# Hot-pluggable 10 Gb/s short-reach optical transceiver (SFP+)

**Who and why**
- Data-centre operators link switches over multimode fibre. A technician swaps a module from the aisle, without tools, with the switch running.

**Function**
- 10.3125 Gb/s electrical lane to 850 nm light and back; 300 m of OM3 fibre; laser class 1.
- 3.3 V supply, 1 W at most, hot-plug peak 400 mA at most.

**Must fit**
- Cage (SFF-8432): 14 ±0.1 x 8.95 ±0.15 mm inside. Shell 13.55 x 8.55 mm, 47.5 mm from mouth stop to rear.
- The cage's sprung tongue lies on the module's belly and loads a catch about 0.15 mm above it. Catch 0.40 to 0.75 mm high, face 2.5 mm behind the stop.
- Shield contact on all four cage walls within 10 mm of the stop: 4 to 9 N a wall, 14.55 mm over the contacts at most.
- Host connector (SFF-8431): card edge 9.2 x 1.0 ±0.1 mm, 20 pads, face 2.25 ±0.1 mm from the belly, edge 3.2 mm inside the rear. Belly open over the last 10.4 mm.
- Duplex LC plug (IEC 61754-20): ports 4.65 to 4.75 mm square throughout, 6.25 mm apart.

**Targets**
- Holds a 90 N pull when latched. Insertion 18 N, extraction 12.5 N at most.
- Release under 10 N at the finger. A 3 N brush doesn't start it. No release with a fibre plugged in.
- In front of the cage, ready for a cable: 12 mm long, 14 wide, 13.5 high at most.
- 25 g at most. Case 0 to 70 °C.
- Ports stay clean until first use.

**Business**
- 500,000 a year.
- Mechanical parts, finished: USD 1.60 a module at most.
- We build network optics. In house or nearby: machining, board assembly, plastics and rubber moulding, pressing, metal injection moulding, light-metal and zinc casting, plating, wire forming, laser cutting, catalogue suppliers.

**Design reasoning**

### A shell with almost no room in it

The standards fix the outside, so I start with what must go inside. Two LC ports sit 6.25 mm apart, and behind them go two bought optical units, a transmitter and a receiver, each a plastic lens barrel on a metal can of 5.4 mm. Side by side the cans take 6.25 + 5.4 = 11.65 mm of a 13.55 mm shell.

A one-piece tube with everything slid in from the rear is tempting. Its core would run some 40 mm from the rear to the cans. At 0.5° of draft that costs 0.35 mm a side, and with 0.6 mm walls at the rear it leaves 13.55 - 1.2 - 0.7 = 11.65 mm. The cans would touch the case, and I want them isolated from it. So I split the shell: a deep body and a cover that closes on a seam 2.55 mm below the belly. Now the cores for the inside pull over a few millimetres, and the cans keep about 0.15 mm from the side walls.

For the material I weigh folded steel, aluminium and zinc. Folded sheet can't form the ports and their catches without more pieces. Aluminium is lighter, but is harder to fill at 0.6 mm. Zinc fills the 0.6 mm side walls, and hot-chamber casting is fast enough for 500,000 a year. It is dense, so only a hollow shell meets 25 g. Both halves are cast, tumbled and nickel plated. The cost aim rules out machining afterwards, so every hole is cored.

The ports then set the draft. They are 10 mm deep and may vary by 0.1 mm. At 0.5° they would lose 0.17 mm; at 0.25° they lose 0.09, and run from 4.74 at the mouth to 4.66 at the end. A slide forms them from the front.

### Holding 90 N and letting go

A pull tab is the simplest release for a finger. But the nose is 9.5 mm long, and the 12 mm limit leaves 2.5 mm for a tab: nothing to grip. A bail that folds round the nose takes no length, and becomes the handle when swung out.

The bail must free the catch. One way is a solid catch on the shell and a slide that wedges the cage's tongue off it. Every release then works against a tongue whose force the host's maker chose. I prefer a catch that sinks, as it works only against my own spring. It is a post on a small zinc rocker with its axle 2.6 mm in front of the stop.

I put the axle 0.45 mm outside the belly. The tongue bears 0.15 mm outside, so a 90 N pull turns the rocker by 90 x 0.3 = 27 N·mm in the holding direction, and its front bar presses on a rib of the body. That rib also sets the post's height, 0.6 mm. The tail behind the axle is 3.6 mm wide and 1.0 thick, and the pull lies 0.65 mm off its middle. Tension is 90/3.6 = 25 MPa and bending 58.5/0.6 = 98 MPa, together about 125 MPa against a yield near 220 for cast zinc. The post's root sees 90/1.68 = 54 MPa in shear.

A coil spring of 0.2 mm stainless wire, 1.3 mm outside with 8 active coils, lifts the tail. Its rate is about 1.3 N/mm, and it is fitted at 4.15 mm from 4.8 free, which gives 0.85 N.

The bail is 0.3 mm half-hard stainless strip. Two ears fold inward and end in hooks with 45° flanks, which lift two pins on the rocker. At 90° the rocker has turned nearly 10° and the post lies about 0.25 mm below the belly. The spring alone can't hold the bail shut, since the hooks don't touch the pins for about the first 18°. So the strap springs over a 0.22 mm tooth on the nose, and is past its crest before the cams begin to work. The two efforts hardly overlap.

With a cable in, the strap hits the plug at about 45° at the latest. The post then still stands about 0.35 mm proud, above the line where the tongue bears, so the module should stay locked.

### Closing the halves

Four screws would do it, but each costs a part and a driving step. Two toes on the cover hook under the body at the rear, and two M1.4 x 3 thread-forming screws close the front. They stand right above the ports. With heads flush to the belly, a blind hole would leave about 0.9 mm of thread. The height allowance lets me raise bosses by 1.5 mm, which gives 2.4 mm of thread and keeps 0.45 mm of metal over each port. A bridge between the bosses holds the rocker's axle down, so the rocker needs no fastening.

### Gaps that radiate

The latch needs a window in the shell, and the ports are holes too. Behind both I put a moulded conductive silicone gasket that fills the section round the two plastic barrels. It also presses the barrels' flanges back against a zinc fork, which takes the cable plugs' push.

Round the outside goes a collar of 0.07 mm spring steel with arched fingers on all four walls, in a waist so shallow that the collar is flush. The fingers' tips land on the waist even in the widest cage, so the force doesn't fall away there. The back's fingers are longer and softer, because the cage's height scatters more than its width.

### Card, heat and power

The board lies on four ledges of the body, and pointed lugs on the cover enter its side notches and take the insertion push. The 5 x 5 mm driver chip gives off 0.4 W. A silicone pad squeezed to 0.55 mm carries it to the cover: at 3 W/mK that is 7.3 K/W, or 3 K. The board's small parts aren't drawn. A soft-start transistor among them must limit the inrush: 14.5 µF at 5 V/ms draws 73 mA.

I buy the optical units, flex tails, chip and screws. Pad and label are die cut, and a moulded elastomer plug covers the optics until first use.

### Order of assembly

Solder chip, flex tails and optics to the board and stretch the gasket over the barrels. Lay this into the body 5.4 mm back and slide it forward. Drop in the fork, pad and spring. Snap on the bail, hook the rocker's pins into it and lower the axle. Hook in the cover at 7°, drive two screws, slide on the collar from the rear and bend in its tabs. Tune and test, then label and plug.

### Check against the brief

- **Shell, stop to rear, belly opening:** met at nominal sizes: 13.55 x 8.55, 47.5 and 10.4 mm. The opening has nothing in hand, so the drawing must let the cover's rear end fall up to 0.1 mm short, never long.
- **Catch:** met at nominal sizes: 0.6 mm high, within 0.40 to 0.75, with its face 2.5 mm behind the stop. A face at 2.55 mm would add 0.05 mm of play in the cage. Whether the post still springs up into the cage's tongue at the castings' worst sizes is to be tested.
- **Card:** 2.25 mm from the belly only at nominal thickness. The board rests on its far face, so a ±0.1 mm board uses the whole tolerance. The board's drawing must therefore ask for 1 ±0.05 mm, which leaves 0.05 mm for the castings. The edge is 9.2 mm wide and 3.2 mm inside the rear; its 20 pads aren't in the model yet.
- **Ports:** met at nominal sizes only, 6.25 mm apart, with under 0.01 mm to spare at either end. Castings scatter by more than that, so besides correcting the tool after first shots, the draft must shrink.
- **90 N:** not shown yet. The 125 MPa in the rocker's tail is well under 220, but leaves out the sharp corner at the post's foot and zinc's lower strength at 70 °C. The corner needs a radius, and the latch a pull test at that heat.
- **Shield contact:** 14.54 mm over the fingers at nominal, only 0.01 inside the limit, so the bends' scatter has to be measured on first parts. Force is estimated at 4 to 9 N across the cage's tolerance, with no reserve, and is to be tested. In the tightest cage the fingers carry about 1000 MPa, and perhaps 1500 at one notch's corner. That comes of keeping 4 N in the widest, and stays open: full-hard 301 yields from about 965 MPa, so the fingers may set and lose force. They need a harder temper or a longer arch, and rounder notches.
- **Insertion and extraction:** to be tested. Four walls at 9 N and a friction of 0.2 take 7 N, which leaves 5 N for the connector on the way out.
- **Release under 10 N, 3 N brush:** estimated at 4 to 5 N; to be tested.
- **No release with a fibre in:** to be tested. The catch keeps about 0.35 mm, more than the tongue's 0.15 but less than the standard's 0.40. To keep that too, the hooks must begin to lift later.
- **In front of the cage:** met: 9.5 long of 12, 13.7 wide of 14, about 12.1 high of 13.5.
- **Mass:** about 20 g, estimated; to be weighed.
- **Power:** laser, receiver and chip take 0.52 W, about 0.6 in all; to be tested, as are the hot-plug peak, the optical link and laser class.
- **Case temperature:** to be tested in a host.
- **Clean ports:** to be tested. The plug's prongs close over the barrels' ends, but the latch windows in the nose stay open. If dust gets in past the prongs, the plug must cover the windows as well.
- **Cost:** not costed; the mechanical parts have to be priced against USD 1.60 before release. Cored holes, toes for two screws, an unfastened rocker and strip parts serve it.

design.py (build123d, millimetres) builds the pieces and their assembly, and ends with product, the parts list, where each made piece names the folder of its shop programs. Its other words: bodies: what moves as one, the first standing still; joins: how the copies of a body hold; joints: a tree, each at 0 in the pose drawn; holds_by: the pair that keeps a setting, or hand, or load; loose: taken away before the rest moves; flexible: thin and springy; stops: copies that meet at the end of a range; loops: pins that close a linkage; springs: their two ends; order: each copy with the way it comes from, and how far; show: about six seconds of the product at work; stands: false if it is held, hung or bolted down; mounted: what a wall, door or bench holds; set: formed after fitting; along: threaded on before the wire is fixed; bends: pressed aside as the other moves; part_of: the larger machine; yearly: how many are made in a year; spec: the ratings, loads, sizes and flows of such a product; turn: leaves its place by turning; tools: tool points with their payload.

FILE: design.py
"""10GBASE-SR SFP+ optical transceiver, belly up. x = 0 is the stop that meets the cage's mouth."""
from math import cos, radians, sin, tan

from build123d import *


# Shell (SFF-8432)
WIDTH, HEIGHT, LENGTH = 13.55, 8.55, 47.5
HALF = WIDTH / 2
BACK = 2.1  # z of the face opposite the latch; nose and bail keep above z = 0
BELLY, MIDDLE = BACK + HEIGHT, BACK + HEIGHT / 2
SEAM, EDGE_R, CORNER_R = 8.1, 0.4, 0.3
OPENING_X, INSIDE = 37.1, 6.15  # the opening for the host's connector: its start and half its width
TAPER_X, TAPER = 42, 1
LIP_X, LIP_Z = 46.2, 5.1
HOOK_X, HOOK_Z, TOE_X, TOE_TIP = 34.5, 9.8, 34.4, 36.2
HOOK_SLOT = [(HOOK_X, HOOK_Z), (TOE_TIP + 0.4, HOOK_Z - 0.5, 0.3), (TOE_TIP + 0.4, SEAM + 0.3, 0.5), (TOE_TIP - 0.1, SEAM)]
TOE = [(TOE_X, SEAM), (TOE_TIP, SEAM + 0.25, 0.3), (TOE_TIP, HOOK_Z - 0.4, 0.2), (HOOK_X, HOOK_Z), (TOE_X, HOOK_Z)]
FLOOR, DECK, CEILING, WALL_X = 2.9, 8.9, 9.6, 35.9  # levels inside, and the rear wall
DRAFT, FINE_DRAFT = 2, 0.5
PLAY, PIN_PLAY = 0.1, 0.15  # a side between pieces, and on the diameter of what turns

# Nose
FRONT, SHOULDER, BRIDGE_X = -9.5, -5.2, (-3.2, -1.2)
NOSE_LOW, NOSE_SEAM, BOSS_TOP = 0.8, 10.05, 12.15
NOSE_HALF, CHANNEL, SLOPE_X, SLOPE = 6.8, 3.05, -3.7, 0.5
SEAM_CURVE = [(0, SEAM), (-1.2, SEAM, 1.5), (-3.4, NOSE_SEAM, 1.5), (SHOULDER, NOSE_SEAM)]
SCREWS = [(-2.95, 4.8), (-2.95, -4.8)]
HEAD_D, HEAD_RIM = 2, 0.15
SCREW_D, SCREW_PITCH, SCREW_LENGTH = 1.4, 0.3, 3
PILOT_D, PILOT_END = 1.3, BOSS_TOP - SCREW_LENGTH - 0.5  # blind, so that no chip falls into a port
PAD_X, PAD_HALF, PAD_TOP = (-4.45, -0.7), 6, BOSS_TOP - 0.6  # pads for the screws under the cover's bosses

# LC duplex ports (IEC 61754-20) and optics
PORT, PORT_Y, PORT_Z = 4.7, 6.25 / 2, 5.85
PORT_DRAFT = 0.25  # keeps the ports within 4.65 to 4.75 from end to end
CATCH_X, LATCH_ROOT, BAY_END = FRONT + 1.2, -0.8, 0.5
THROAT, WINDOW_L, WINDOW_W = 2.3, 3.6, 4.55  # the window lets the plug's sloping latch rise behind the catch
WINDOW_END, WINDOW_WALL = CATCH_X + WINDOW_L, 0.6
FERRULE_D, FERRULE_STOP = 1.25, CATCH_X + 9.9
BARREL_D, FLANGE_D, NECK_D, CAN_D = 2.9, 4.4, 3.2, 5.4
BARREL_TIP, BULKHEAD, CAN_X = FERRULE_STOP - 4, 2.9, (7, 9.6)
RETAINER_X, RETAINER_HALF, RETAINER_LIP = (3.6, 4.6), 5.9, 0.7
CRADLE_X, CRADLE_HALF, CRADLE_Z = CAN_X[0] - 0.4, 5.55, 3.6  # 0.05 off the barrels' plastic collars, so that no can reaches the case
GASKET_T, GASKET_SQUEEZE, GASKET_PROUD, GASKET_HOLE = 1.5, 0.2, 0.12, NECK_D - 0.1
FLEX_T, FLEX_W, FLEX_R, FLEX_LAP = 0.1, 4, 1, 2.2

# Bail; its outlines lie about the pivot
PIVOT_X, PIVOT_Z, PIVOT_D = -7.6, 10.2, 1.25
BAIL_T, BAIL_R, BAIL_HALF, BAIL_SWING = 0.3, 0.3, 6.85, 90
CHEEK, LUG_T, LUG_R = BAIL_HALF - BAIL_T - PLAY, 1.3, 0.9
EAR_HALF, EAR_TOP, CAM_Y, STRAP_Z = 0.95, 1.8, 3.75, -9.9
EAR_ROOT, STRAP_ROOT = EAR_TOP - BAIL_T - BAIL_R, STRAP_Z + BAIL_T + BAIL_R  # where the bends begin
ARM_X, STRAP_X = (-1.8, 2), (-0.2, 2.55)
ARM_FRONT = [(STRAP_X[0], STRAP_ROOT), (ARM_X[0], -8.2, 2.5), (ARM_X[0], EAR_ROOT - 0.2, 0.5), (-EAR_HALF, EAR_ROOT)]
ARM_REAR = [(STRAP_X[1], STRAP_ROOT), (ARM_X[1], -7, 3), (ARM_X[1], EAR_ROOT - 0.4, 0.9), (EAR_HALF, EAR_ROOT)]
# A thumb tab with a turned-up lip, over a recess in the nose for a nail or a gripper
THUMB_TAB = [(STRAP_X[1], 5.6), (3.4, 4.2)]
THUMB_BEND, THUMB_LIP, THUMB_ANGLE = 3.8, 0.5, 40
NAIL_X, NAIL_HALF, NAIL_Z = WINDOW_END + WINDOW_WALL, 5, 1.55
# The strap springs over a tooth on the nose and clicks shut behind it; 4 to 5 N open it
DETENT_H, DETENT_ANGLE, DETENT_HALF = 0.22, 20, 0.7
# Each ear ends in a hook, whose flank of 45 degrees lifts one of the rocker's pins once the strap is past the tooth
CAM_FRONT = [(-EAR_HALF, EAR_ROOT), (-1.8, 0.7, 0.8), (-1.8, -1.55, 1.15)]
CAM_REAR = [(EAR_HALF, EAR_ROOT), (EAR_HALF, 0.75, 0.15), (-1.05, 0.75, 0.4), (-1.3, -1.7, 0.38),
            (0.1, -0.3, 0.15), (0.5, -0.7, 0.15), (-0.35, -1.55, 0.4)]

# Rocker and its spring
BAR_X, BAR_HALF, BAR_TOP, LATCH_SWING = (-9.3, -7), 3.6, 11, 10
PLATE_HALF, TAIL_X, TAIL_HALF, TAIL_BEVEL, ROCKER_Z = 2.9, 3.75, 1.8, 0.15, BELLY - 1
POST_X, POST_H, POST_L, POST_W = 2.5, 0.6, 1.1, 1.6  # the latch post of SFF-8432
POST_R = 0.3
POCKET_X, POCKET_HALF = 4.6, 2.05
PIN_X, PIN_Z, PIN_D = PIVOT_X - 0.55, PIVOT_Z - 0.2, 0.7
KNOB_Y, KNOB_D = (4.2, 4.8), 1.5  # the pins' heads keep the bail's arms from spreading off their pivots
REST_X, REST_HALF = (-9, -7.4), 3  # a rib under the bar, which sets the post's height and bears a finger's pinch
AXLE_X, AXLE_D, AXLE_HALF = -2.6, 0.9, 3.4
AXLE_Z = PAD_TOP - AXLE_D / 2  # beyond the cage's tongue, so that a pull presses the rocker on its rest
SPRING_X, SPRING_SEAT, SPIGOT_D, SPIGOT_H = 1.55, 5.5, 0.7, 0.5
WELL_X, WELL_D, TAIL_ROOM = SPRING_X - 0.1, 1.65, 0.7  # the spigot swings forward as the tail sinks
SPRING_D, SPRING_WIRE, SPRING_FREE, SPRING_FITTED = 1.3, 0.2, 4.8, ROCKER_Z - SPRING_SEAT

# EMI collar: 14.55 over the fingers (SFF-8432). It lies in a waist all round, so that its edge can't catch on the cage's mouth
COLLAR_T, COLLAR_R, COLLAR_X, WAIST_X, WAIST, SIDE_WAIST = 0.07, 0.4, (4.3, 9.75), 9.95, 0.1, 0.08
COLLAR_HALF, COLLAR_LOW, COLLAR_TOP = HALF - SIDE_WAIST, BACK + WAIST, BELLY - WAIST  # its inside
# The fingers' tips come to bear on the waist, also in the widest cage, so that each side presses as SFF-8432 asks
FINGER_TIP, FINGER_FLAT, FINGER_FALL, FINGER_R, FINGER_GAP = 0.3, 0.2, 12, 1.5, 0.3
ARCH = (COLLAR_X[0], 1.75, 13)  # x of a finger's root and of its crest, and the angle at which it rises
SIDE_FINGERS, BELLY_FINGERS, BELLY_FINGERS_Y = (4, 1.6), (2, 1.35), 4.7  # count and width
BACK_FINGERS, BACK_ARCH = (6, 1.6), (5.9, 2.7, 10.5)  # longer and softer, to take up the scatter of the cage's height
FLANGE_Y, FLANGE_STEP_X = (3.2, 2.7), 5
END_TAB_X, END_TAB_Y, END_TAB_DROP, END_TAB_FLAT = 8.75, 1.9, 0.7, 1.5
BELLY_LANCE, SIDE_LANCE = (7.75, 4.8), (6.25, MIDDLE)  # the middle of each tongue's root
LANCE_W, LANCE_L, LANCE_ANGLE, LANCE_GAP, LANCE_ROOT = 1.5, 0.9, 25, 0.25, 0.2
LANCE_DEPTH, TAB_ROOM = 0.4, 0.1  # pockets under the tabs

# Board: card edge to SFF-8431
BOARD_T, BOARD_TOP, TONGUE_HALF, BEVEL = 1, BELLY - 2.25, 4.6, 0.3
BOARD_Z, BOARD_SCATTER = BOARD_TOP - BOARD_T, 0.1  # room over the card: 0.05 for its thickness, 0.05 for the castings
BOARD_X, BOARD_HALF, TONGUE_X = (12, LENGTH - 3.2), 5.85, 29.7
NOTCH_X, NOTCH_Y, ROUTER_R = (15.95, 17.45), 5, 0.5
LEDGES_X, LEDGE_Y = [(18.1, 19.9), (28, 29.3)], 5.2
BOARD_SIDE = [(BOARD_X[0], BOARD_HALF, ROUTER_R), (NOTCH_X[0], BOARD_HALF), (NOTCH_X[0], NOTCH_Y, ROUTER_R),
              (NOTCH_X[1], NOTCH_Y, ROUTER_R), (NOTCH_X[1], BOARD_HALF), (TONGUE_X, BOARD_HALF, ROUTER_R),
              (TONGUE_X, TONGUE_HALF, ROUTER_R), (BOARD_X[1] - 0.5, TONGUE_HALF), (BOARD_X[1], TONGUE_HALF - 0.5)]
BOARD_GAP = 0.25  # between its tracks and the rear wall, above and below
CHIP_X, CHIP, CHIP_H = 22, 5, 0.85
THERMAL_T, THERMAL_R, THERMAL_SQUEEZE = 0.75, 0.5, 0.2

# Label and dust plug
LABEL_X, LABEL, LABEL_R, LABEL_T = 23.2, (22.6, 10.9), 1.5, 0.1
RECESS, RECESS_R, RECESS_Z = (23, 11.4), 0.8, BELLY - 0.15
GRIP_L, GRIP_W, GRIP_H, GRIP_R, GRIP_DRAFT = 3.6, 12.9, 7.4, 0.6, 3  # the bail swings clear of it
PRONG, PRONG_L, RIB, RIB_W, GRIP_WALL = 4.5, 8, 4.9, 1, 1.6

SUB = Mode.SUBTRACT


def outline(corners):
    """A face from corners (u, v), or (u, v, radius) where they are rounded."""
    with BuildSketch() as sketch:
        Polygon(*[c[:2] for c in corners], align=None)
        for u, v, radius in (c for c in corners if len(c) == 3):
            fillet(sketch.vertices().sort_by_distance((u, v, 0))[0], radius)
    return sketch.sketch


def mirrored(side):
    """The corners of one side, and of the other on the way back."""
    return side + [(u, -v, *r) for u, v, *r in reversed(side)]


def strip(path, thickness, radius):
    """The section of sheet whose middle follows a path, with bends of this inside radius."""
    with BuildSketch() as sketch:
        with BuildLine():
            FilletPolyline(*path, radius=radius + thickness / 2)
        trace(line_width=thickness)
    return sketch.sketch


def block(xs, ys, zs, mode=Mode.ADD):
    with Locations((min(xs), min(ys), min(zs))):
        Box(*(abs(b - a) for a, b in (xs, ys, zs)), align=Align.MIN, mode=mode)


def blocks(xs, ys, zs, mode=Mode.ADD):
    """A block on either side of the centre line."""
    for s in (1, -1):
        block(xs, [s * y for y in ys], zs, mode)


def across(corners, half, mode=Mode.ADD):
    """A side view, extruded to both sides."""
    extrude(Plane.XZ * outline(corners), half, both=True, mode=mode)


def plan(corners, start, end, mode=Mode.ADD, taper=0):
    """A plan view, extruded from one level to another; it narrows on the way by its taper."""
    with BuildPart() as prism:
        extrude(Plane.XY.offset(start) * outline(corners), end - start, dir=(0, 0, 1))
        if taper:
            draft(prism.faces().sort_by(Axis.Z)[1:-1], Plane((0, 0, start), z_dir=(0, 0, end - start)), taper)
    add(prism.part, mode=mode)


def oblong(xs, ys):
    return [(xs[0], ys[0]), (xs[1], ys[0]), (xs[1], ys[1]), (xs[0], ys[1])]


def cored_hole(places, diameter, top, bottom, taper):
    with BuildSketch(Plane.XY.offset(top)) as mouths:
        with Locations(*places):
            Circle(diameter / 2)
    extrude(mouths.sketch, bottom - top, taper=taper, mode=SUB)


def pocket(side, floor, radius=CORNER_R, taper=DRAFT):
    """One side of a plan view, mirrored and sunk from the belly with draft; the floor's edges are rounded."""
    with BuildPart() as room:
        extrude(Plane.XY.offset(BELLY) * outline(mirrored(side)), BELLY - floor, dir=(0, 0, -1), taper=taper)
        if radius:
            fillet(room.edges().group_by(Axis.Z)[0], radius)
    add(room.part, mode=SUB)


def make_waist():
    """The room round the shell in which the collar lies."""
    with BuildPart() as waist:
        block((0, WAIST_X), (-NOSE_HALF, NOSE_HALF), (0, BELLY))
        with BuildSketch(Plane.YZ):
            with Locations((0, MIDDLE)):
                RectangleRounded(2 * COLLAR_HALF, COLLAR_TOP - COLLAR_LOW, COLLAR_R)
        extrude(amount=WAIST_X, mode=SUB)
    return waist.part


def make_bay():
    """The room for one LC plug, its latch and the nose of a barrel, about the optical axis."""
    with BuildPart() as bay:
        mouth = PORT + (BAY_END - FRONT) * tan(radians(PORT_DRAFT))
        with BuildSketch(Plane.YZ.offset(FRONT)):
            RectangleRounded(mouth, mouth, CORNER_R)
        extrude(amount=BAY_END - FRONT, taper=PORT_DRAFT)
        with BuildSketch(Plane.YZ.offset(LATCH_ROOT)):
            with Locations((0, -PORT / 2)):
                RectangleRounded(THROAT - 0.2, THROAT + 0.3, CORNER_R)
        extrude(amount=FRONT - LATCH_ROOT, taper=-FINE_DRAFT)
        block((FRONT, CATCH_X + PLAY), (-THROAT / 2, THROAT / 2), (-PORT_Z, 0))
        with BuildSketch(Plane.YZ.offset(BAY_END)):
            Circle((BARREL_D + PLAY) / 2)
        extrude(amount=BULKHEAD - BAY_END + 0.1)
    return bay.part


def make_body():
    with BuildPart() as body:
        # Shell, with a hook over each of the cover's toes and a pocket for each side tongue of the collar
        across([(0, BACK), (TAPER_X, BACK), (LENGTH, BACK + TAPER), (LENGTH - 0.1, BELLY - TAPER, EDGE_R), (TAPER_X, BELLY),
                (HOOK_X, BELLY), *HOOK_SLOT, (0, SEAM)], HALF)
        sides = body.faces().filter_by(Axis.Y).edges()
        fillet(sides.filter_by_position(Axis.Z, 0, BACK + TAPER), EDGE_R)
        sides = body.faces().filter_by(Axis.Y).edges()
        fillet(sides.filter_by_position(Axis.X, OPENING_X, LENGTH).filter_by_position(Axis.Z, LIP_Z, BELLY + 1), EDGE_R / 2)
        add(make_waist(), mode=SUB)
        blocks((SIDE_LANCE[0] - LANCE_L - TAB_ROOM, SIDE_LANCE[0] + TAB_ROOM), (COLLAR_HALF - LANCE_DEPTH, HALF),
               (MIDDLE - LANCE_W / 2 - TAB_ROOM, MIDDLE + LANCE_W / 2 + TAB_ROOM), SUB)

        # Nose; its front is narrower, and rounded so that the bail's strap swings past
        across([(FRONT, NOSE_LOW + 0.6, 1.8), (SHOULDER, NOSE_LOW), (SLOPE_X, NOSE_LOW), (SLOPE_X, DECK), (FRONT, DECK)], CHEEK)
        chamfer([e for e in body.edges() if abs(e.center().Y) > CHEEK - PLAY and e.center().Z < NOSE_LOW + 0.3], BAIL_T)
        across([(SHOULDER, NOSE_LOW, 1.3), (SLOPE_X, NOSE_LOW), (0, NOSE_LOW + SLOPE, CORNER_R), *SEAM_CURVE], NOSE_HALF)
        block((SHOULDER, RETAINER_X[0]), (-PAD_HALF, PAD_HALF), (SEAM, DECK))
        blocks(PAD_X, (CHANNEL, PAD_HALF), (DECK, PAD_TOP))
        block((SHOULDER, 0), (-CHANNEL, CHANNEL), (DECK, BOSS_TOP), SUB)
        blocks((BAR_X[1] + 0.3, SHOULDER), (CHANNEL, BAR_HALF), (DECK, ROCKER_Z + PLAY))

        # A rib on which the shut strap lies, the tooth before its front edge, and the recess under its lip
        edge, seat, flank = PIVOT_X + STRAP_X[0], PIVOT_Z + STRAP_Z + BAIL_T, 1 / tan(radians(DETENT_ANGLE))
        crest = edge - DETENT_H * flank
        across([(NAIL_X, NAIL_Z), (NAIL_X, seat), (edge, seat), (crest, seat - DETENT_H, CORNER_R), (crest - 0.6, seat - PLAY, CORNER_R),
                (crest - 0.7, BACK)], DETENT_HALF)
        plan(mirrored([(NAIL_X, NAIL_HALF, 1), (1, NAIL_HALF)]), 0, NAIL_Z, SUB, DRAFT)

        # Lugs with ledges that stop the bail's ears, and pivots with a ramp that spreads its arms as it snaps on
        ledge, tip = PIVOT_Z - EAR_HALF, PIVOT_X - PIVOT_D / 2
        for s in (1, -1):
            cheek = Plane.XZ.offset(-s * CHEEK)
            with BuildSketch(cheek):
                add(outline([(FRONT, DECK), (SHOULDER, DECK), (SHOULDER, ledge), (PIVOT_X + 1, ledge),
                             (PIVOT_X + 1, PIVOT_Z + LUG_R, LUG_R), (FRONT, PIVOT_Z + LUG_R, LUG_R)]))
            extrude(amount=s * LUG_T)
            with BuildSketch(cheek):
                with Locations((PIVOT_X, PIVOT_Z)):
                    Circle(PIVOT_D / 2)
            extrude(amount=s * (CHEEK - BAIL_HALF))
            plan([(tip, s * (CHEEK + PLAY / 2)), (PIVOT_X - 0.15, s * BAIL_HALF), (tip, s * BAIL_HALF)], DECK, BOSS_TOP, SUB)

        # The rocker's rest, and seats for its axle, whose rear walls bear the pull
        plan(oblong(REST_X, (-REST_HALF, REST_HALF)), DECK, ROCKER_Z, taper=DRAFT)
        front, rear, low = AXLE_X - AXLE_D / 2 - PLAY, AXLE_X + AXLE_D / 2, PAD_TOP - AXLE_D - PLAY
        blocks((rear, BRIDGE_X[1]), (TAIL_HALF + 1.5 * PLAY, CHANNEL), (DECK, PAD_TOP))
        across([(rear, PAD_TOP), (rear, low), (front, low), (front, AXLE_Z), (front - 0.3, PAD_TOP)], AXLE_HALF + PLAY, SUB)

        # Room for its tail and for the bail's hooks, also while the arms are spread; the spring's well and the screws' holes
        across([(0, DECK), (BULKHEAD, DECK), (BULKHEAD, DECK - TAIL_ROOM)], POCKET_HALF, SUB)
        blocks((FRONT, PIVOT_X + 0.2), (CAM_Y - 0.25, CAM_Y + 2 * BAIL_T + 0.15), (PORT_Z, DECK), SUB)
        cored_hole([(WELL_X, 0)], WELL_D, DECK, SPRING_SEAT, DRAFT / 2)
        cored_hole(SCREWS, PILOT_D, PAD_TOP, PILOT_END, DRAFT / 2)

        # Rooms for the retainer, the gasket and the board, which lies on four ledges and, by its bare edges, on the rear wall
        room, gap = (CRADLE_X, INSIDE), TONGUE_HALF + 0.2
        ledges = [c for a, b in LEDGES_X for c in ((a, INSIDE), (a, LEDGE_Y, CORNER_R), (b, LEDGE_Y, CORNER_R), (b, INSIDE))]
        lean = (BELLY - FLOOR) * tan(radians(FINE_DRAFT))
        pocket([(BULKHEAD - lean - 0.02, PAD_HALF + PLAY), (RETAINER_X[1] + lean, PAD_HALF + PLAY)], FLOOR, 0, FINE_DRAFT)
        pocket([(RETAINER_X[0], CRADLE_HALF), (CAN_X[1], CRADLE_HALF)], CRADLE_Z)
        pocket([room, *ledges, (WALL_X, INSIDE)], FLOOR)
        pocket([room, (WALL_X, INSIDE), (WALL_X, gap), (LENGTH, gap)], BOARD_Z, 0)
        pocket([(TONGUE_X, gap - 0.5), (LENGTH, gap - 0.5)], BOARD_Z - BOARD_GAP, 0)
        pocket([room, (LENGTH + 1, INSIDE)], SEAM, 0)

        # Room for the host's connector
        pocket([(OPENING_X - 0.15, INSIDE), (LENGTH + 1, INSIDE)], LIP_Z)
        pocket([(OPENING_X - 0.15, INSIDE - CORNER_R), (LIP_X, INSIDE - CORNER_R, 0.8)], FLOOR + 0.7)

        # LC ports: the plug's latch passes the throat, and its ears catch in the window
        with Locations((0, PORT_Y, PORT_Z), (0, -PORT_Y, PORT_Z)):
            add(make_bay(), mode=SUB)
        for y in (PORT_Y, -PORT_Y):
            plan(oblong((CATCH_X, WINDOW_END), (y - WINDOW_W / 2, y + WINDOW_W / 2)), NOSE_LOW, PORT_Z, SUB, FINE_DRAFT)
    return body.part

def make_cover():
    skirt, pad_end, over_card = PAD_HALF + PLAY, PAD_X[1] + PLAY, BOARD_TOP + BOARD_GAP
    with BuildPart() as cover:
        # Plate with its two toes, and a land between the collar's flanges
        block((0, TOE_X), (-HALF, HALF), (SEAM, BELLY))
        fillet(cover.edges().filter_by(Axis.X).group_by(Axis.Z)[-1], EDGE_R)
        across(TOE, HALF)
        add(make_waist(), mode=SUB)
        step_x, step_y, tab_x = FLANGE_STEP_X - TAB_ROOM, FLANGE_Y[1] - TAB_ROOM, END_TAB_X - TAB_ROOM
        plan(mirrored([(pad_end, CHANNEL), (step_x, CHANNEL, 0.2), (step_x, step_y, 0.2), (tab_x, step_y, EDGE_R), (tab_x, END_TAB_FLAT),
                       (WAIST_X, END_TAB_FLAT)]), DECK, BELLY)

        # Screw bosses, and the bridge that holds the rocker's axle down
        across([*SEAM_CURVE, (SHOULDER, BOSS_TOP), (0, BOSS_TOP)], NOSE_HALF)
        fillet(cover.edges().filter_by(Axis.X).group_by(Axis.Z)[-1], CORNER_R)
        plan(oblong((PAD_X[0] - PLAY, pad_end), (-skirt, skirt)), SEAM, PAD_TOP, SUB, FINE_DRAFT)
        for face, bridge, bottom in ((SHOULDER, BRIDGE_X[0], 0), (0, BRIDGE_X[1], BELLY)):
            outside = 2 * face - bridge
            notch = [(outside, PAD_HALF), (face, PAD_HALF), (face, CHANNEL, CORNER_R), (bridge, CHANNEL, CORNER_R / 2)]
            plan(mirrored(notch), bottom, BOSS_TOP, SUB)
        with Locations(*[(x, y, BOSS_TOP) for x, y in SCREWS]):
            CounterSinkHole(SCREW_D / 2 + PLAY, HEAD_D / 2 + HEAD_RIM, BOSS_TOP - PAD_TOP, 90)

        # Hollow underside, with a rib that squeezes the gasket and a seat that squeezes the thermal pad
        for xs, top in (((PAD_X[1], POCKET_X + PLAY), DECK + PLAY), ((CAN_X[0] - 0.2, OPENING_X), DECK + PLAY), ((WAIST_X + 0.8, OPENING_X), CEILING)):
            plan(oblong(xs, (-skirt, skirt)), SEAM, top, SUB, DRAFT)
        with BuildSketch(Plane.XY.offset(CEILING)):
            with Locations((CHIP_X, 0)):
                RectangleRounded(CHIP + 0.6, CHIP + 0.6, THERMAL_R)
        extrude(amount=BOARD_TOP + CHIP_H + THERMAL_T - THERMAL_SQUEEZE - CEILING, mode=SUB)

        # Chamfered end between the guard walls, tied to the toes; its lip clears the card while the cover is tilted in
        across([(TOE_X, over_card), (TOE_TIP, over_card), (OPENING_X, over_card + 0.15), (OPENING_X, BELLY - 0.4), (OPENING_X - 0.8, BELLY),
                (TOE_X, BELLY)], PAD_HALF)
        across([(TOE_X, over_card), (TOE_TIP, over_card), *TOE[2:]], skirt)
        plan(oblong((TOE_X - 1, WALL_X), (-LEDGE_Y, LEDGE_Y)), over_card, CEILING, SUB, DRAFT)

        # The thermal pad presses the board on its ledges; posts that just clear the thickest board keep it from lifting
        for s in (1, -1):
            for xs in LEDGES_X:
                plan(oblong(xs, (s * LEDGE_Y, s * (skirt + 0.3))), CEILING, BOARD_TOP + BOARD_SCATTER + 0.02, taper=DRAFT)

        # Pointed lugs find the board's notches
        a, b, tip, lug = NOTCH_X[0] + 0.03, NOTCH_X[1] - 0.03, NOTCH_Y + PLAY, BOARD_HALF + PLAY
        for s in (1, -1):
            plan([(a, s * lug), (a, s * tip, ROUTER_R), (b, s * tip, ROUTER_R), (b, s * lug)], CEILING, BOARD_Z, taper=DRAFT / 2)
        blocks((a + PLAY, b - PLAY), (BOARD_HALF, skirt), (SEAM + PLAY, CEILING))
        for x, s in ((a, 1), (b, -1)):
            across([(x, BOARD_Z + 0.7), (x, BOARD_Z), (x + s * 0.35, BOARD_Z)], lug, SUB)

        # Window for the rocker's tail, pockets for the collar's tabs, recess for the label
        plan(mirrored([(PAD_X[1] - 0.1, CHANNEL + 0.1), (PAD_X[1] + 0.9, POCKET_HALF, 0.8), (POCKET_X, POCKET_HALF, CORNER_R)]), BELLY, DECK, SUB, DRAFT)
        blocks((tab_x, WAIST_X), (END_TAB_FLAT - PLAY, FLANGE_Y[1]), (BELLY - END_TAB_DROP - TAB_ROOM, BELLY), SUB)
        x, y = BELLY_LANCE
        blocks((x - LANCE_W / 2 - TAB_ROOM, x + LANCE_W / 2 + TAB_ROOM), (y - TAB_ROOM, y + LANCE_L + TAB_ROOM),
               (COLLAR_TOP - LANCE_DEPTH, BELLY), SUB)
        with BuildSketch(Plane.XY.offset(RECESS_Z)):
            with Locations((LABEL_X, 0)):
                RectangleRounded(*RECESS, RECESS_R)
        extrude(amount=BELLY - RECESS_Z, mode=SUB)
    return cover.part


def make_bail():
    t = BAIL_T
    cam, arm, ear, strap = CAM_Y + t / 2, BAIL_HALF - t / 2, EAR_TOP - t / 2, STRAP_Z + t / 2
    side = [(cam, 0), (cam, ear), (arm, ear), (arm, strap)]
    with BuildPart() as bail:
        extrude(Plane.YZ * strip(side + [(-y, z) for y, z in reversed(side)], t, BAIL_R), STRAP_X[1], both=True)
        across([(STRAP_X[0], STRAP_Z), *ARM_FRONT, (-EAR_HALF, EAR_TOP), (EAR_HALF, EAR_TOP), *reversed(ARM_REAR), (STRAP_X[1], STRAP_Z)],
               BAIL_HALF, Mode.INTERSECT)
        Cylinder((PIVOT_D + PIN_PLAY) / 2, 2 * BAIL_HALF, rotation=(90, 0, 0), mode=SUB)

        # Thumb tab and its lip
        plan(mirrored(THUMB_TAB), STRAP_Z, STRAP_Z + t)
        (root, half), turn = THUMB_TAB[1], radians(THUMB_ANGLE)
        lip = [(root, strap), (THUMB_BEND, strap), (THUMB_BEND + THUMB_LIP * cos(turn), strap - THUMB_LIP * sin(turn))]
        extrude(Plane.XZ * strip(lip, t, BAIL_R), half, both=True)

        # The inner legs are the cams
        blocks(ARM_X, (0, CAM_Y + 2 * t), (0, EAR_ROOT), SUB)
        with BuildSketch(Plane.XZ.offset(CAM_Y), Plane.XZ.offset(-CAM_Y - t)):
            add(outline(CAM_FRONT + CAM_REAR[::-1]))
        extrude(amount=t)
    return bail.part


def make_rocker():
    with BuildPart() as rocker:
        for face in (ROCKER_Z, BAR_TOP):
            plan(mirrored([(BAR_X[0], BAR_HALF, 0.2), (BAR_X[1], BAR_HALF, 0.2)]), PIN_Z, face, taper=DRAFT)
        plan(mirrored([(PIN_X, PLATE_HALF), (AXLE_X, PLATE_HALF), (AXLE_X, TAIL_HALF), (TAIL_X, TAIL_HALF, CORNER_R)]), BELLY, ROCKER_Z, taper=DRAFT)
        with Locations((PIN_X, 0, PIN_Z)):
            Cylinder(PIN_D / 2, 2 * KNOB_Y[0], rotation=(90, 0, 0))
        with Locations(*[(PIN_X, s * sum(KNOB_Y) / 2, PIN_Z) for s in (1, -1)]):
            Cylinder(KNOB_D / 2, KNOB_Y[1] - KNOB_Y[0], rotation=(90, 0, 0))

        # Axle on a web, and a pointed spigot for the spring
        r = AXLE_D / 2
        across([(BRIDGE_X[0], BELLY), (BRIDGE_X[0], PAD_TOP - 0.15), (AXLE_X, PAD_TOP - 0.03), (AXLE_X, BELLY)], PLATE_HALF)
        block((AXLE_X, AXLE_X + r), (-TAIL_HALF, TAIL_HALF), (BELLY, AXLE_Z))
        with Locations((AXLE_X, 0, AXLE_Z)):
            Cylinder(r, 2 * AXLE_HALF, rotation=(90, 0, 0))
        with Locations((SPRING_X, 0, ROCKER_Z - SPIGOT_H / 2)):
            Cone(SPIGOT_D / 4, SPIGOT_D / 2, SPIGOT_H)

        # Latch post: square to the pull in front; behind, a ramp of 45 degrees that runs on across the tail's end
        with BuildSketch(Plane.XY.offset(BELLY)):
            with Locations((POST_X + POST_L / 2, 0)):
                RectangleRounded(POST_L, POST_W, POST_R)
        extrude(amount=POST_H)
        top, foot = BELLY + POST_H, BELLY - TAIL_BEVEL
        across([(TAIL_X, foot), (TAIL_X, top), (TAIL_X - top + foot, top)], TAIL_HALF, SUB)
    return rocker.part


def finger_row(count, width):
    """The middles of a row of fingers, about its own middle."""
    return [(k - (count - 1) / 2) * (width + FINGER_GAP) for k in range(count)]


def make_fingers(count, width, root, crest_x, rise):
    """A row of arched fingers; z = 0 is the middle of the collar's wall, and z points outward."""
    crest = (root - FINGER_FLAT - crest_x) * tan(radians(rise))
    tip = crest - (crest_x - FINGER_TIP) * tan(radians(FINGER_FALL))
    arch = strip([(root, 0), (root - FINGER_FLAT, 0), (crest_x, crest), (FINGER_TIP, tip)], COLLAR_T, FINGER_R)
    with BuildPart() as row:
        for y in finger_row(count, width):
            extrude(Plane.XZ.offset(y) * arch, width / 2, both=True)
    return row.part


def make_collar(tabs_set=True):
    """Its two end tabs and four tongues are pressed into their pockets after it is slid on."""
    t = COLLAR_T
    y, top, low = COLLAR_HALF + t / 2, COLLAR_TOP + t / 2, COLLAR_LOW - t / 2
    if tabs_set:
        end_tab = [(END_TAB_Y, BELLY - END_TAB_DROP), (END_TAB_Y, top)]
        dip = radians(LANCE_ANGLE)
        tongue = strip([(-LANCE_ROOT, 0), (0, 0), (LANCE_L * cos(dip), -LANCE_L * sin(dip))], t, COLLAR_R)
    else:
        end_tab = [(END_TAB_FLAT, top)]
        tongue = outline(mirrored([(-LANCE_ROOT, t / 2), (LANCE_L, t / 2)]))
    side = end_tab + [(y, top), (y, low)]
    back_slits = finger_row(BACK_FINGERS[0] + 1, BACK_FINGERS[1])
    rows = [(Plane((0, 0, low), x_dir=(1, 0, 0), z_dir=(0, 0, -1)), BACK_FINGERS, BACK_ARCH)]
    lances = []  # each tongue points along x of its plane
    for s in (1, -1):
        rows += [(Plane((0, s * y, MIDDLE), x_dir=(1, 0, 0), z_dir=(0, s, 0)), SIDE_FINGERS, ARCH),
                 (Plane((0, s * BELLY_FINGERS_Y, top)), BELLY_FINGERS, ARCH)]
        lances += [Plane((SIDE_LANCE[0], s * y, SIDE_LANCE[1]), x_dir=(-1, 0, 0), z_dir=(0, s, 0)),
                   Plane((BELLY_LANCE[0], s * BELLY_LANCE[1], top), x_dir=(0, s, 0), z_dir=(0, 0, 1))]
    with BuildPart() as collar:
        with BuildSketch(Plane.YZ.offset(COLLAR_X[0])):
            add(strip(side + [(-u, v) for u, v in reversed(side)], t, COLLAR_R))
        extrude(amount=COLLAR_X[1] - COLLAR_X[0])
        for x, half in zip((FLANGE_STEP_X, END_TAB_X), FLANGE_Y):
            block((0, x), (-half, half), (MIDDLE, BELLY), SUB)
        block((0, BACK_ARCH[0]), (back_slits[0] - FINGER_GAP / 2, back_slits[-1] + FINGER_GAP / 2), (0, MIDDLE), SUB)
        for plane, (count, width), arch in rows:
            add(plane * make_fingers(count, width, *arch))
            slits = back_slits if arch is BACK_ARCH else finger_row(count - 1, width)
            with Locations(*[plane * Pos(arch[0], slit) for slit in slits]):
                Cylinder(FINGER_GAP / 2, 2 * t, mode=SUB)
        for plane in lances:
            with BuildSketch(plane):
                with Locations((-LANCE_ROOT, 0)):
                    Rectangle(LANCE_ROOT + LANCE_L + LANCE_GAP, LANCE_W + 2 * LANCE_GAP, align=(Align.MIN, Align.CENTER))
            extrude(amount=t, both=True, mode=SUB)
            extrude(plane * (Plane.XZ * tongue), LANCE_W / 2, both=True)
    return collar.part


def make_retainer():
    """A fork that drops behind the flanges of both barrels, notched for the rocker's tail."""
    half, slot = RETAINER_HALF, PORT_Z - FLOOR
    with BuildPart() as retainer:
        with BuildSketch(Plane.YZ.offset(RETAINER_X[1])):
            add(outline([(-half, FLOOR, EDGE_R), (half, FLOOR, EDGE_R), (half, DECK), (-half, DECK)]))
            with Locations((PORT_Y, FLOOR), (-PORT_Y, FLOOR)):
                SlotCenterToCenter(2 * slot, NECK_D + PLAY, rotation=90, mode=SUB)
        extrude(amount=BULKHEAD - RETAINER_X[1], taper=DRAFT / 2)
        block((BULKHEAD, RETAINER_X[0]), (-half, half), (FLOOR, DECK - RETAINER_LIP), SUB)
        block((BULKHEAD, TAIL_X + 0.2), (-POCKET_HALF, POCKET_HALF), (DECK - TAIL_ROOM, DECK), SUB)
    return retainer.part


def make_gasket():
    """It grips both necks, presses their flanges on the retainer, and shuts the shield behind the latch's window."""
    low, top = CRADLE_Z - GASKET_PROUD, SEAM + GASKET_PROUD
    below, above = (CRADLE_HALF + GASKET_PROUD - (BELLY - z) * tan(radians(DRAFT)) for z in (low, top))
    with BuildPart() as gasket:
        with BuildSketch(Plane.YZ):
            add(outline([(-below, low, EDGE_R), (below, low, EDGE_R), (above, top), (-above, top)]))
        extrude(amount=GASKET_T)
        chamfer(gasket.faces().sort_by(Axis.X)[0].edges(), GASKET_SQUEEZE + PLAY)
        with Locations((0, PORT_Y, PORT_Z), (0, -PORT_Y, PORT_Z)):
            Cylinder(GASKET_HOLE / 2, 2 * GASKET_T, rotation=(0, 90, 0), mode=SUB)
    return gasket.part


def make_optic():
    """A plastic LC lens barrel on a TO-46 can, about its axis; transmitter and receiver look alike."""
    neck_end, bore, lead = RETAINER_X[1] + GASKET_T - GASKET_SQUEEZE, FERRULE_D / 2, 0.25
    steps = [(BARREL_TIP + lead, BULKHEAD, BARREL_D), (BULKHEAD, RETAINER_X[0], FLANGE_D), (RETAINER_X[0], neck_end, NECK_D),
             (neck_end, CAN_X[0], FLANGE_D), (*CAN_X, CAN_D)]
    with BuildPart() as optic:
        with BuildSketch():
            add(outline([(FERRULE_STOP, 0), (FERRULE_STOP, bore), (BARREL_TIP + 0.4, bore), (BARREL_TIP, bore + 0.3), (BARREL_TIP, BARREL_D / 2 - lead),
                         *[(x, d / 2) for x0, x1, d in steps for x in (x0, x1)], (CAN_X[1], 0)]))
        revolve(axis=Axis.X)
    return optic.part


def make_flex():
    """The tail from a can's header onto the board, about the optical axis."""
    x, z = CAN_X[1] + FLEX_T / 2, BOARD_TOP - PORT_Z + FLEX_T / 2
    with BuildPart() as flex:
        with BuildSketch(Plane.XZ):
            add(strip([(x, -FLEX_W / 2), (x, z), (BOARD_X[0] + FLEX_LAP, z)], FLEX_T, FLEX_R))
        extrude(amount=FLEX_W / 2, both=True)
    return flex.part


def make_board():
    edge = BOARD_X[1]
    with BuildPart() as board:
        plan(mirrored(BOARD_SIDE), 0, BOARD_T)
        for z, s in ((0, 1), (BOARD_T, -1)):
            across([(edge - BEVEL, z), (edge, z), (edge, z + s * BEVEL)], TONGUE_HALF, SUB)
    return board.part


def make_chip():
    with BuildPart() as chip:
        with BuildSketch():
            Rectangle(CHIP, CHIP)
        extrude(amount=CHIP_H)
    return chip.part


def make_thermal_pad():
    with BuildPart() as pad:
        with BuildSketch():
            RectangleRounded(CHIP, CHIP, THERMAL_R)
        extrude(amount=THERMAL_T)
    return pad.part


def make_label():
    with BuildPart() as label:
        with BuildSketch():
            RectangleRounded(*LABEL, LABEL_R)
        extrude(amount=LABEL_T)
    return label.part


def make_spring():
    with BuildPart() as spring:
        with BuildSketch():
            Circle(SPRING_D / 2)
            Circle(SPRING_D / 2 - SPRING_WIRE, mode=SUB)
        extrude(amount=SPRING_FITTED)
    return spring.part


def make_screw():
    """z = 0 is the top of its countersunk head."""
    head, shank = HEAD_D / 2, SCREW_D / 2
    recess = Plane.XZ * outline([(-0.8, 0), (-0.2, -0.8), (0.2, -0.8), (0.8, 0)])
    with BuildPart() as screw:
        with BuildSketch(Plane.XZ):
            add(outline([(0, 0), (head, 0, 0.1), (head, -HEAD_RIM), (shank, shank - head - HEAD_RIM), (shank, -SCREW_LENGTH), (0, -SCREW_LENGTH)]))
        revolve()
        for angle in (0, 90):
            extrude(Rot(0, 0, angle) * recess, 0.2, both=True, mode=SUB)
    return screw.part


def make_dust_plug():
    """x = 0 is the face that meets the nose, z = 0 the optical axes."""
    ports = [(PORT_Y, 0), (-PORT_Y, 0)]
    with BuildPart() as plug:
        with BuildSketch(Plane.YZ):
            RectangleRounded(GRIP_W, GRIP_H, GRIP_R)
        extrude(amount=-GRIP_L, taper=GRIP_DRAFT)
        fillet(plug.faces().sort_by(Axis.X)[0].edges(), CORNER_R)

        # Hollow prongs with ribs that grip in the bays
        with BuildSketch(Plane.YZ):
            with Locations(*ports):
                RectangleRounded(PRONG, PRONG, EDGE_R)
        extrude(amount=PRONG_L, taper=FINE_DRAFT)
        with BuildSketch():
            with Locations((0, PORT_Y), (0, -PORT_Y)):
                add(outline(mirrored([(0, RIB / 2 + PLAY), (PRONG_L - 2, RIB / 2), (PRONG_L - 0.5, PRONG / 2 - 0.2)])))
        extrude(amount=RIB_W / 2, both=True)
        with BuildSketch(Plane.YZ.offset(PRONG_L)):
            with Locations(*ports):
                Circle(BARREL_D / 2 + PLAY)
        extrude(amount=GRIP_WALL - GRIP_L - PRONG_L, taper=DRAFT, mode=SUB)
    return plug.part

if __name__ == "__main__":
    optic, flex, screw = make_optic(), make_flex(), make_screw()
    assembly = Compound(children=[
        Location() * make_body(),  # Body-1
        Location() * make_cover(),  # Cover-1
        *[Location((x, y, BOSS_TOP), (0, 0, turn)) * screw for (x, y), turn in zip(SCREWS, (35, 75))],  # Screw
        Location((PIVOT_X, 0, PIVOT_Z)) * make_bail(),  # Bail-1
        Location() * make_rocker(),  # Latch rocker-1
        Location((SPRING_X, 0, SPRING_SEAT)) * make_spring(),  # Latch spring-1
        Location() * make_collar(),  # EMI collar-1
        Location() * make_retainer(),  # Optics retainer-1
        Location((RETAINER_X[1], 0, 0)) * make_gasket(),  # EMI gasket-1
        Location((0, -PORT_Y, PORT_Z)) * optic,  # Transmitter-1
        Location((0, PORT_Y, PORT_Z)) * optic,  # Receiver-1
        *[Location((0, y, PORT_Z)) * flex for y in (-PORT_Y, PORT_Y)],  # Flex circuit
        Location((0, 0, BOARD_Z)) * make_board(),  # Circuit board-1
        Location((CHIP_X, 0, BOARD_TOP)) * make_chip(),  # Transceiver chip-1
        Location((CHIP_X, 0, BOARD_TOP + CHIP_H)) * make_thermal_pad(),  # Thermal pad-1
        Location((LABEL_X, 0, RECESS_Z)) * make_label(),  # Label-1
        Location((FRONT, 0, PORT_Z)) * make_dust_plug(),  # Dust plug-1
    ])

PLUG_OUT = 20
product = {
    "name": "10GBASE-SR SFP+ optical transceiver",
    "yearly": 500000,
    "part_of": "network switch",
    "stands": False,
    "mounted": ["Body-1"],
    "pieces": {
        "Body": {"folder": "body", "material": "zinc", "finish": "nickel"},
        "Cover": {"folder": "cover", "material": "zinc", "finish": "nickel"},
        "Latch rocker": {"folder": "latch_rocker", "material": "zinc", "finish": "nickel"},
        "Optics retainer": {"folder": "optics_retainer", "material": "zinc", "finish": "nickel"},
        # Half-hard strip (ASTM A666), used as it is formed; its strap is the detent's spring
        "Bail": {"folder": "bail", "material": "stainless steel 304", "finish": "stainless steel", "flexible": True},
        "EMI collar": {"folder": "emi_collar", "material": "stainless spring steel 301", "finish": "stainless steel", "flexible": True, "set": True},
        "Latch spring": {"folder": "latch_spring", "material": "stainless steel 304", "finish": "stainless steel"},
        "Circuit board": {"folder": "circuit_board", "material": "FR4", "finish": "#1f7a5a plastic"},
        "Thermal pad": {"folder": "thermal_pad", "material": "silicone", "finish": "grey rubber"},
        "EMI gasket": {"folder": "emi_gasket", "material": "silicone", "finish": "dark grey rubber"},
        "Label": {"folder": "label", "material": "PET", "finish": "white plastic"},
        "Dust plug": {"folder": "dust_plug", "material": "TPE", "finish": "black rubber"},
        "Screw": {"bought": "cross-recessed countersunk thread-forming screw M1.4 x 3", "material": "steel", "finish": "nickel", "grams": 0.05,
                  "threads": [{"male": True, "d": SCREW_D, "pitch": -SCREW_PITCH, "from": [0, 0, -0.5], "to": [0, 0, -SCREW_LENGTH]}]},
        "Transmitter": {"bought": "TOSA, 850 nm VCSEL laser 10 Gb/s with LC ferrule bore, 0.02 W", "finish": "#c98a1e plastic", "grams": 0.4},
        "Receiver": {"bought": "ROSA, PIN photodiode and amplifier 10 Gb/s with LC ferrule bore, 3.3 V 0.1 W", "finish": "#c98a1e plastic", "grams": 0.4},
        "Flex circuit": {"bought": "polyimide flex circuit for TO-46 optics, 6 ways, 50 ohm", "finish": "#b5651d plastic", "grams": 0.01, "flexible": True},
        "Transceiver chip": {"bought": "laser driver and limiting amplifier chip, QFN-32 5 x 5, 3.3 V 0.4 W", "finish": "black plastic", "grams": 0.07},
    },
    "bodies": {"shell": ["Body-1"], "bail": ["Bail-1"], "rocker": ["Latch rocker-1"], "plug": ["Dust plug-1"]},
    "joins": [["Transmitter-1", "Flex circuit-1", "solder"], ["Flex circuit-1", "Circuit board-1", "solder"],
              ["Receiver-1", "Flex circuit-2", "solder"], ["Flex circuit-2", "Circuit board-1", "solder"],
              ["Transceiver chip-1", "Circuit board-1", "solder"], ["Label-1", "Cover-1", "glue"],
              # The bail snaps over its pivots and turns on them; the heads of the rocker's pins then lock it on
              ["Bail-1", "Body-1", "snap"],
              # The collar isn't squeezed all round: its tabs and tongues are bent into pockets of both castings
              ["EMI collar-1", "Cover-1", "crimp"], ["EMI collar-1", "Body-1", "crimp"]],
    "joints": [
        {"name": "plug", "type": "slide", "on": "shell", "moves": "plug", "at": [FRONT, 0, PORT_Z], "axis": [-1, 0, 0], "range": [0, PLUG_OUT], "loose": True},
        {"name": "bail", "type": "hinge", "on": "shell", "moves": "bail", "at": [PIVOT_X, 0, PIVOT_Z], "axis": [0, 1, 0], "range": [0, BAIL_SWING],
         "holds_by": ["Bail-1", "Body-1"]},
        {"name": "latch", "type": "hinge", "on": "shell", "moves": "rocker", "at": [AXLE_X, 0, AXLE_Z], "axis": [0, 1, 0], "range": [0, LATCH_SWING]},
    ],
    "loops": [{"between": ["bail", "rocker"], "type": "slot", "at": [PIN_X, CAM_Y + BAIL_T / 2, PIN_Z], "axis": [0, 1, 0], "along": [0.4, 0, 0.9]}],
    "bends": [["Bail-1", "Body-1"]],  # the strap on the detent's tooth
    "stops": [{"joint": "bail", "at": 0, "between": ["Bail-1", "Body-1"]}, {"joint": "bail", "at": BAIL_SWING, "between": ["Bail-1", "Body-1"]},
              {"joint": "latch", "at": 0, "between": ["Latch rocker-1", "Body-1"]}, {"joint": "plug", "at": 0, "between": ["Dust plug-1", "Body-1"]}],
    "springs": [{"copy": "Latch spring-1", "from": ["shell", [SPRING_X, 0, SPRING_SEAT]], "to": ["rocker", [SPRING_X, 0, ROCKER_Z]]}],
    "order": [
        {"group": "engine", "steps": [
            {"put": ["Circuit board-1"]},
            {"put": ["Transceiver chip-1", "Flex circuit-1", "Flex circuit-2"], "from": [0, 0, 1], "travel": 8},
            {"put": ["Transmitter-1", "Receiver-1"], "from": [-1, 0, 0], "travel": 8},
            {"put": ["EMI gasket-1"], "from": [-1, 0, 0], "travel": 10}]},
        {"put": ["Body-1"]},
        {"put": ["@engine"], "path": [[BULKHEAD - BARREL_TIP + 0.1, 0, 0], [0, 0, 12]]},
        {"put": ["Optics retainer-1", "Thermal pad-1", "Latch spring-1"], "from": [0, 0, 1], "travel": 10},
        {"put": ["Bail-1"], "from": [-1, 0, 0], "travel": 10},
        {"put": ["Latch rocker-1"], "turn": {"at": [BAR_X[0], 0, ROCKER_Z], "axis": [0, -1, 0], "angle": 20}, "path": [[0, 0, 0.15], [2.3, 0, 0], [0, 0, 6]]},
        {"put": ["Cover-1"], "turn": {"at": [HOOK_X, 0, HOOK_Z], "axis": [0, 1, 0], "angle": 7}, "path": [[-2, 0, 0.2], [0, 0, 10]]},
        {"put": ["Screw-1", "Screw-2"], "from": [0, 0, 1], "travel": 6},
        {"put": ["EMI collar-1"], "from": [1, 0, 0], "travel": 50},
        {"put": ["Label-1"], "from": [0, 0, 1], "travel": 5},
        {"put": ["Dust plug-1"], "from": [-1, 0, 0], "travel": 12},
    ],
    "show": [{"move": {"plug": PLUG_OUT}, "seconds": 1.3}, {"move": {"bail": BAIL_SWING}, "seconds": 1.7},
             {"move": {"bail": 0}, "seconds": 1.7}, {"move": {"plug": 0}, "seconds": 1.3}],
    "spec": {
        "size": [None, 14.55, None], "grams": 20, "volts": 3.3, "watts": 0.6,
        "mates": [["Body-1", "SFP module"], ["Body-1", "LC adapter"]],
        "swap": {"pull": [-1, 0, 0], "grip": "Bail-1", "release": "bail", "tools": False},
        "work": [{"drive": "bail", "by": "finger", "out": "latch", "travel": 10}],
        "loads": [{"on": "Latch rocker-1", "newtons": 90, "way": [1, 0, 0], "at": [POST_X, 0, BELLY + POST_H / 4]},
                  {"on": "Bail-1", "newtons": 12.5, "way": [0, 0, -1], "at": [PIVOT_X + STRAP_X[1], 0, PIVOT_Z + STRAP_Z + BAIL_T]},
                  {"on": "Circuit board-1", "newtons": 18, "way": [-1, 0, 0], "at": [BOARD_X[1], 0, BOARD_Z + BOARD_T / 2]}],
    },
}
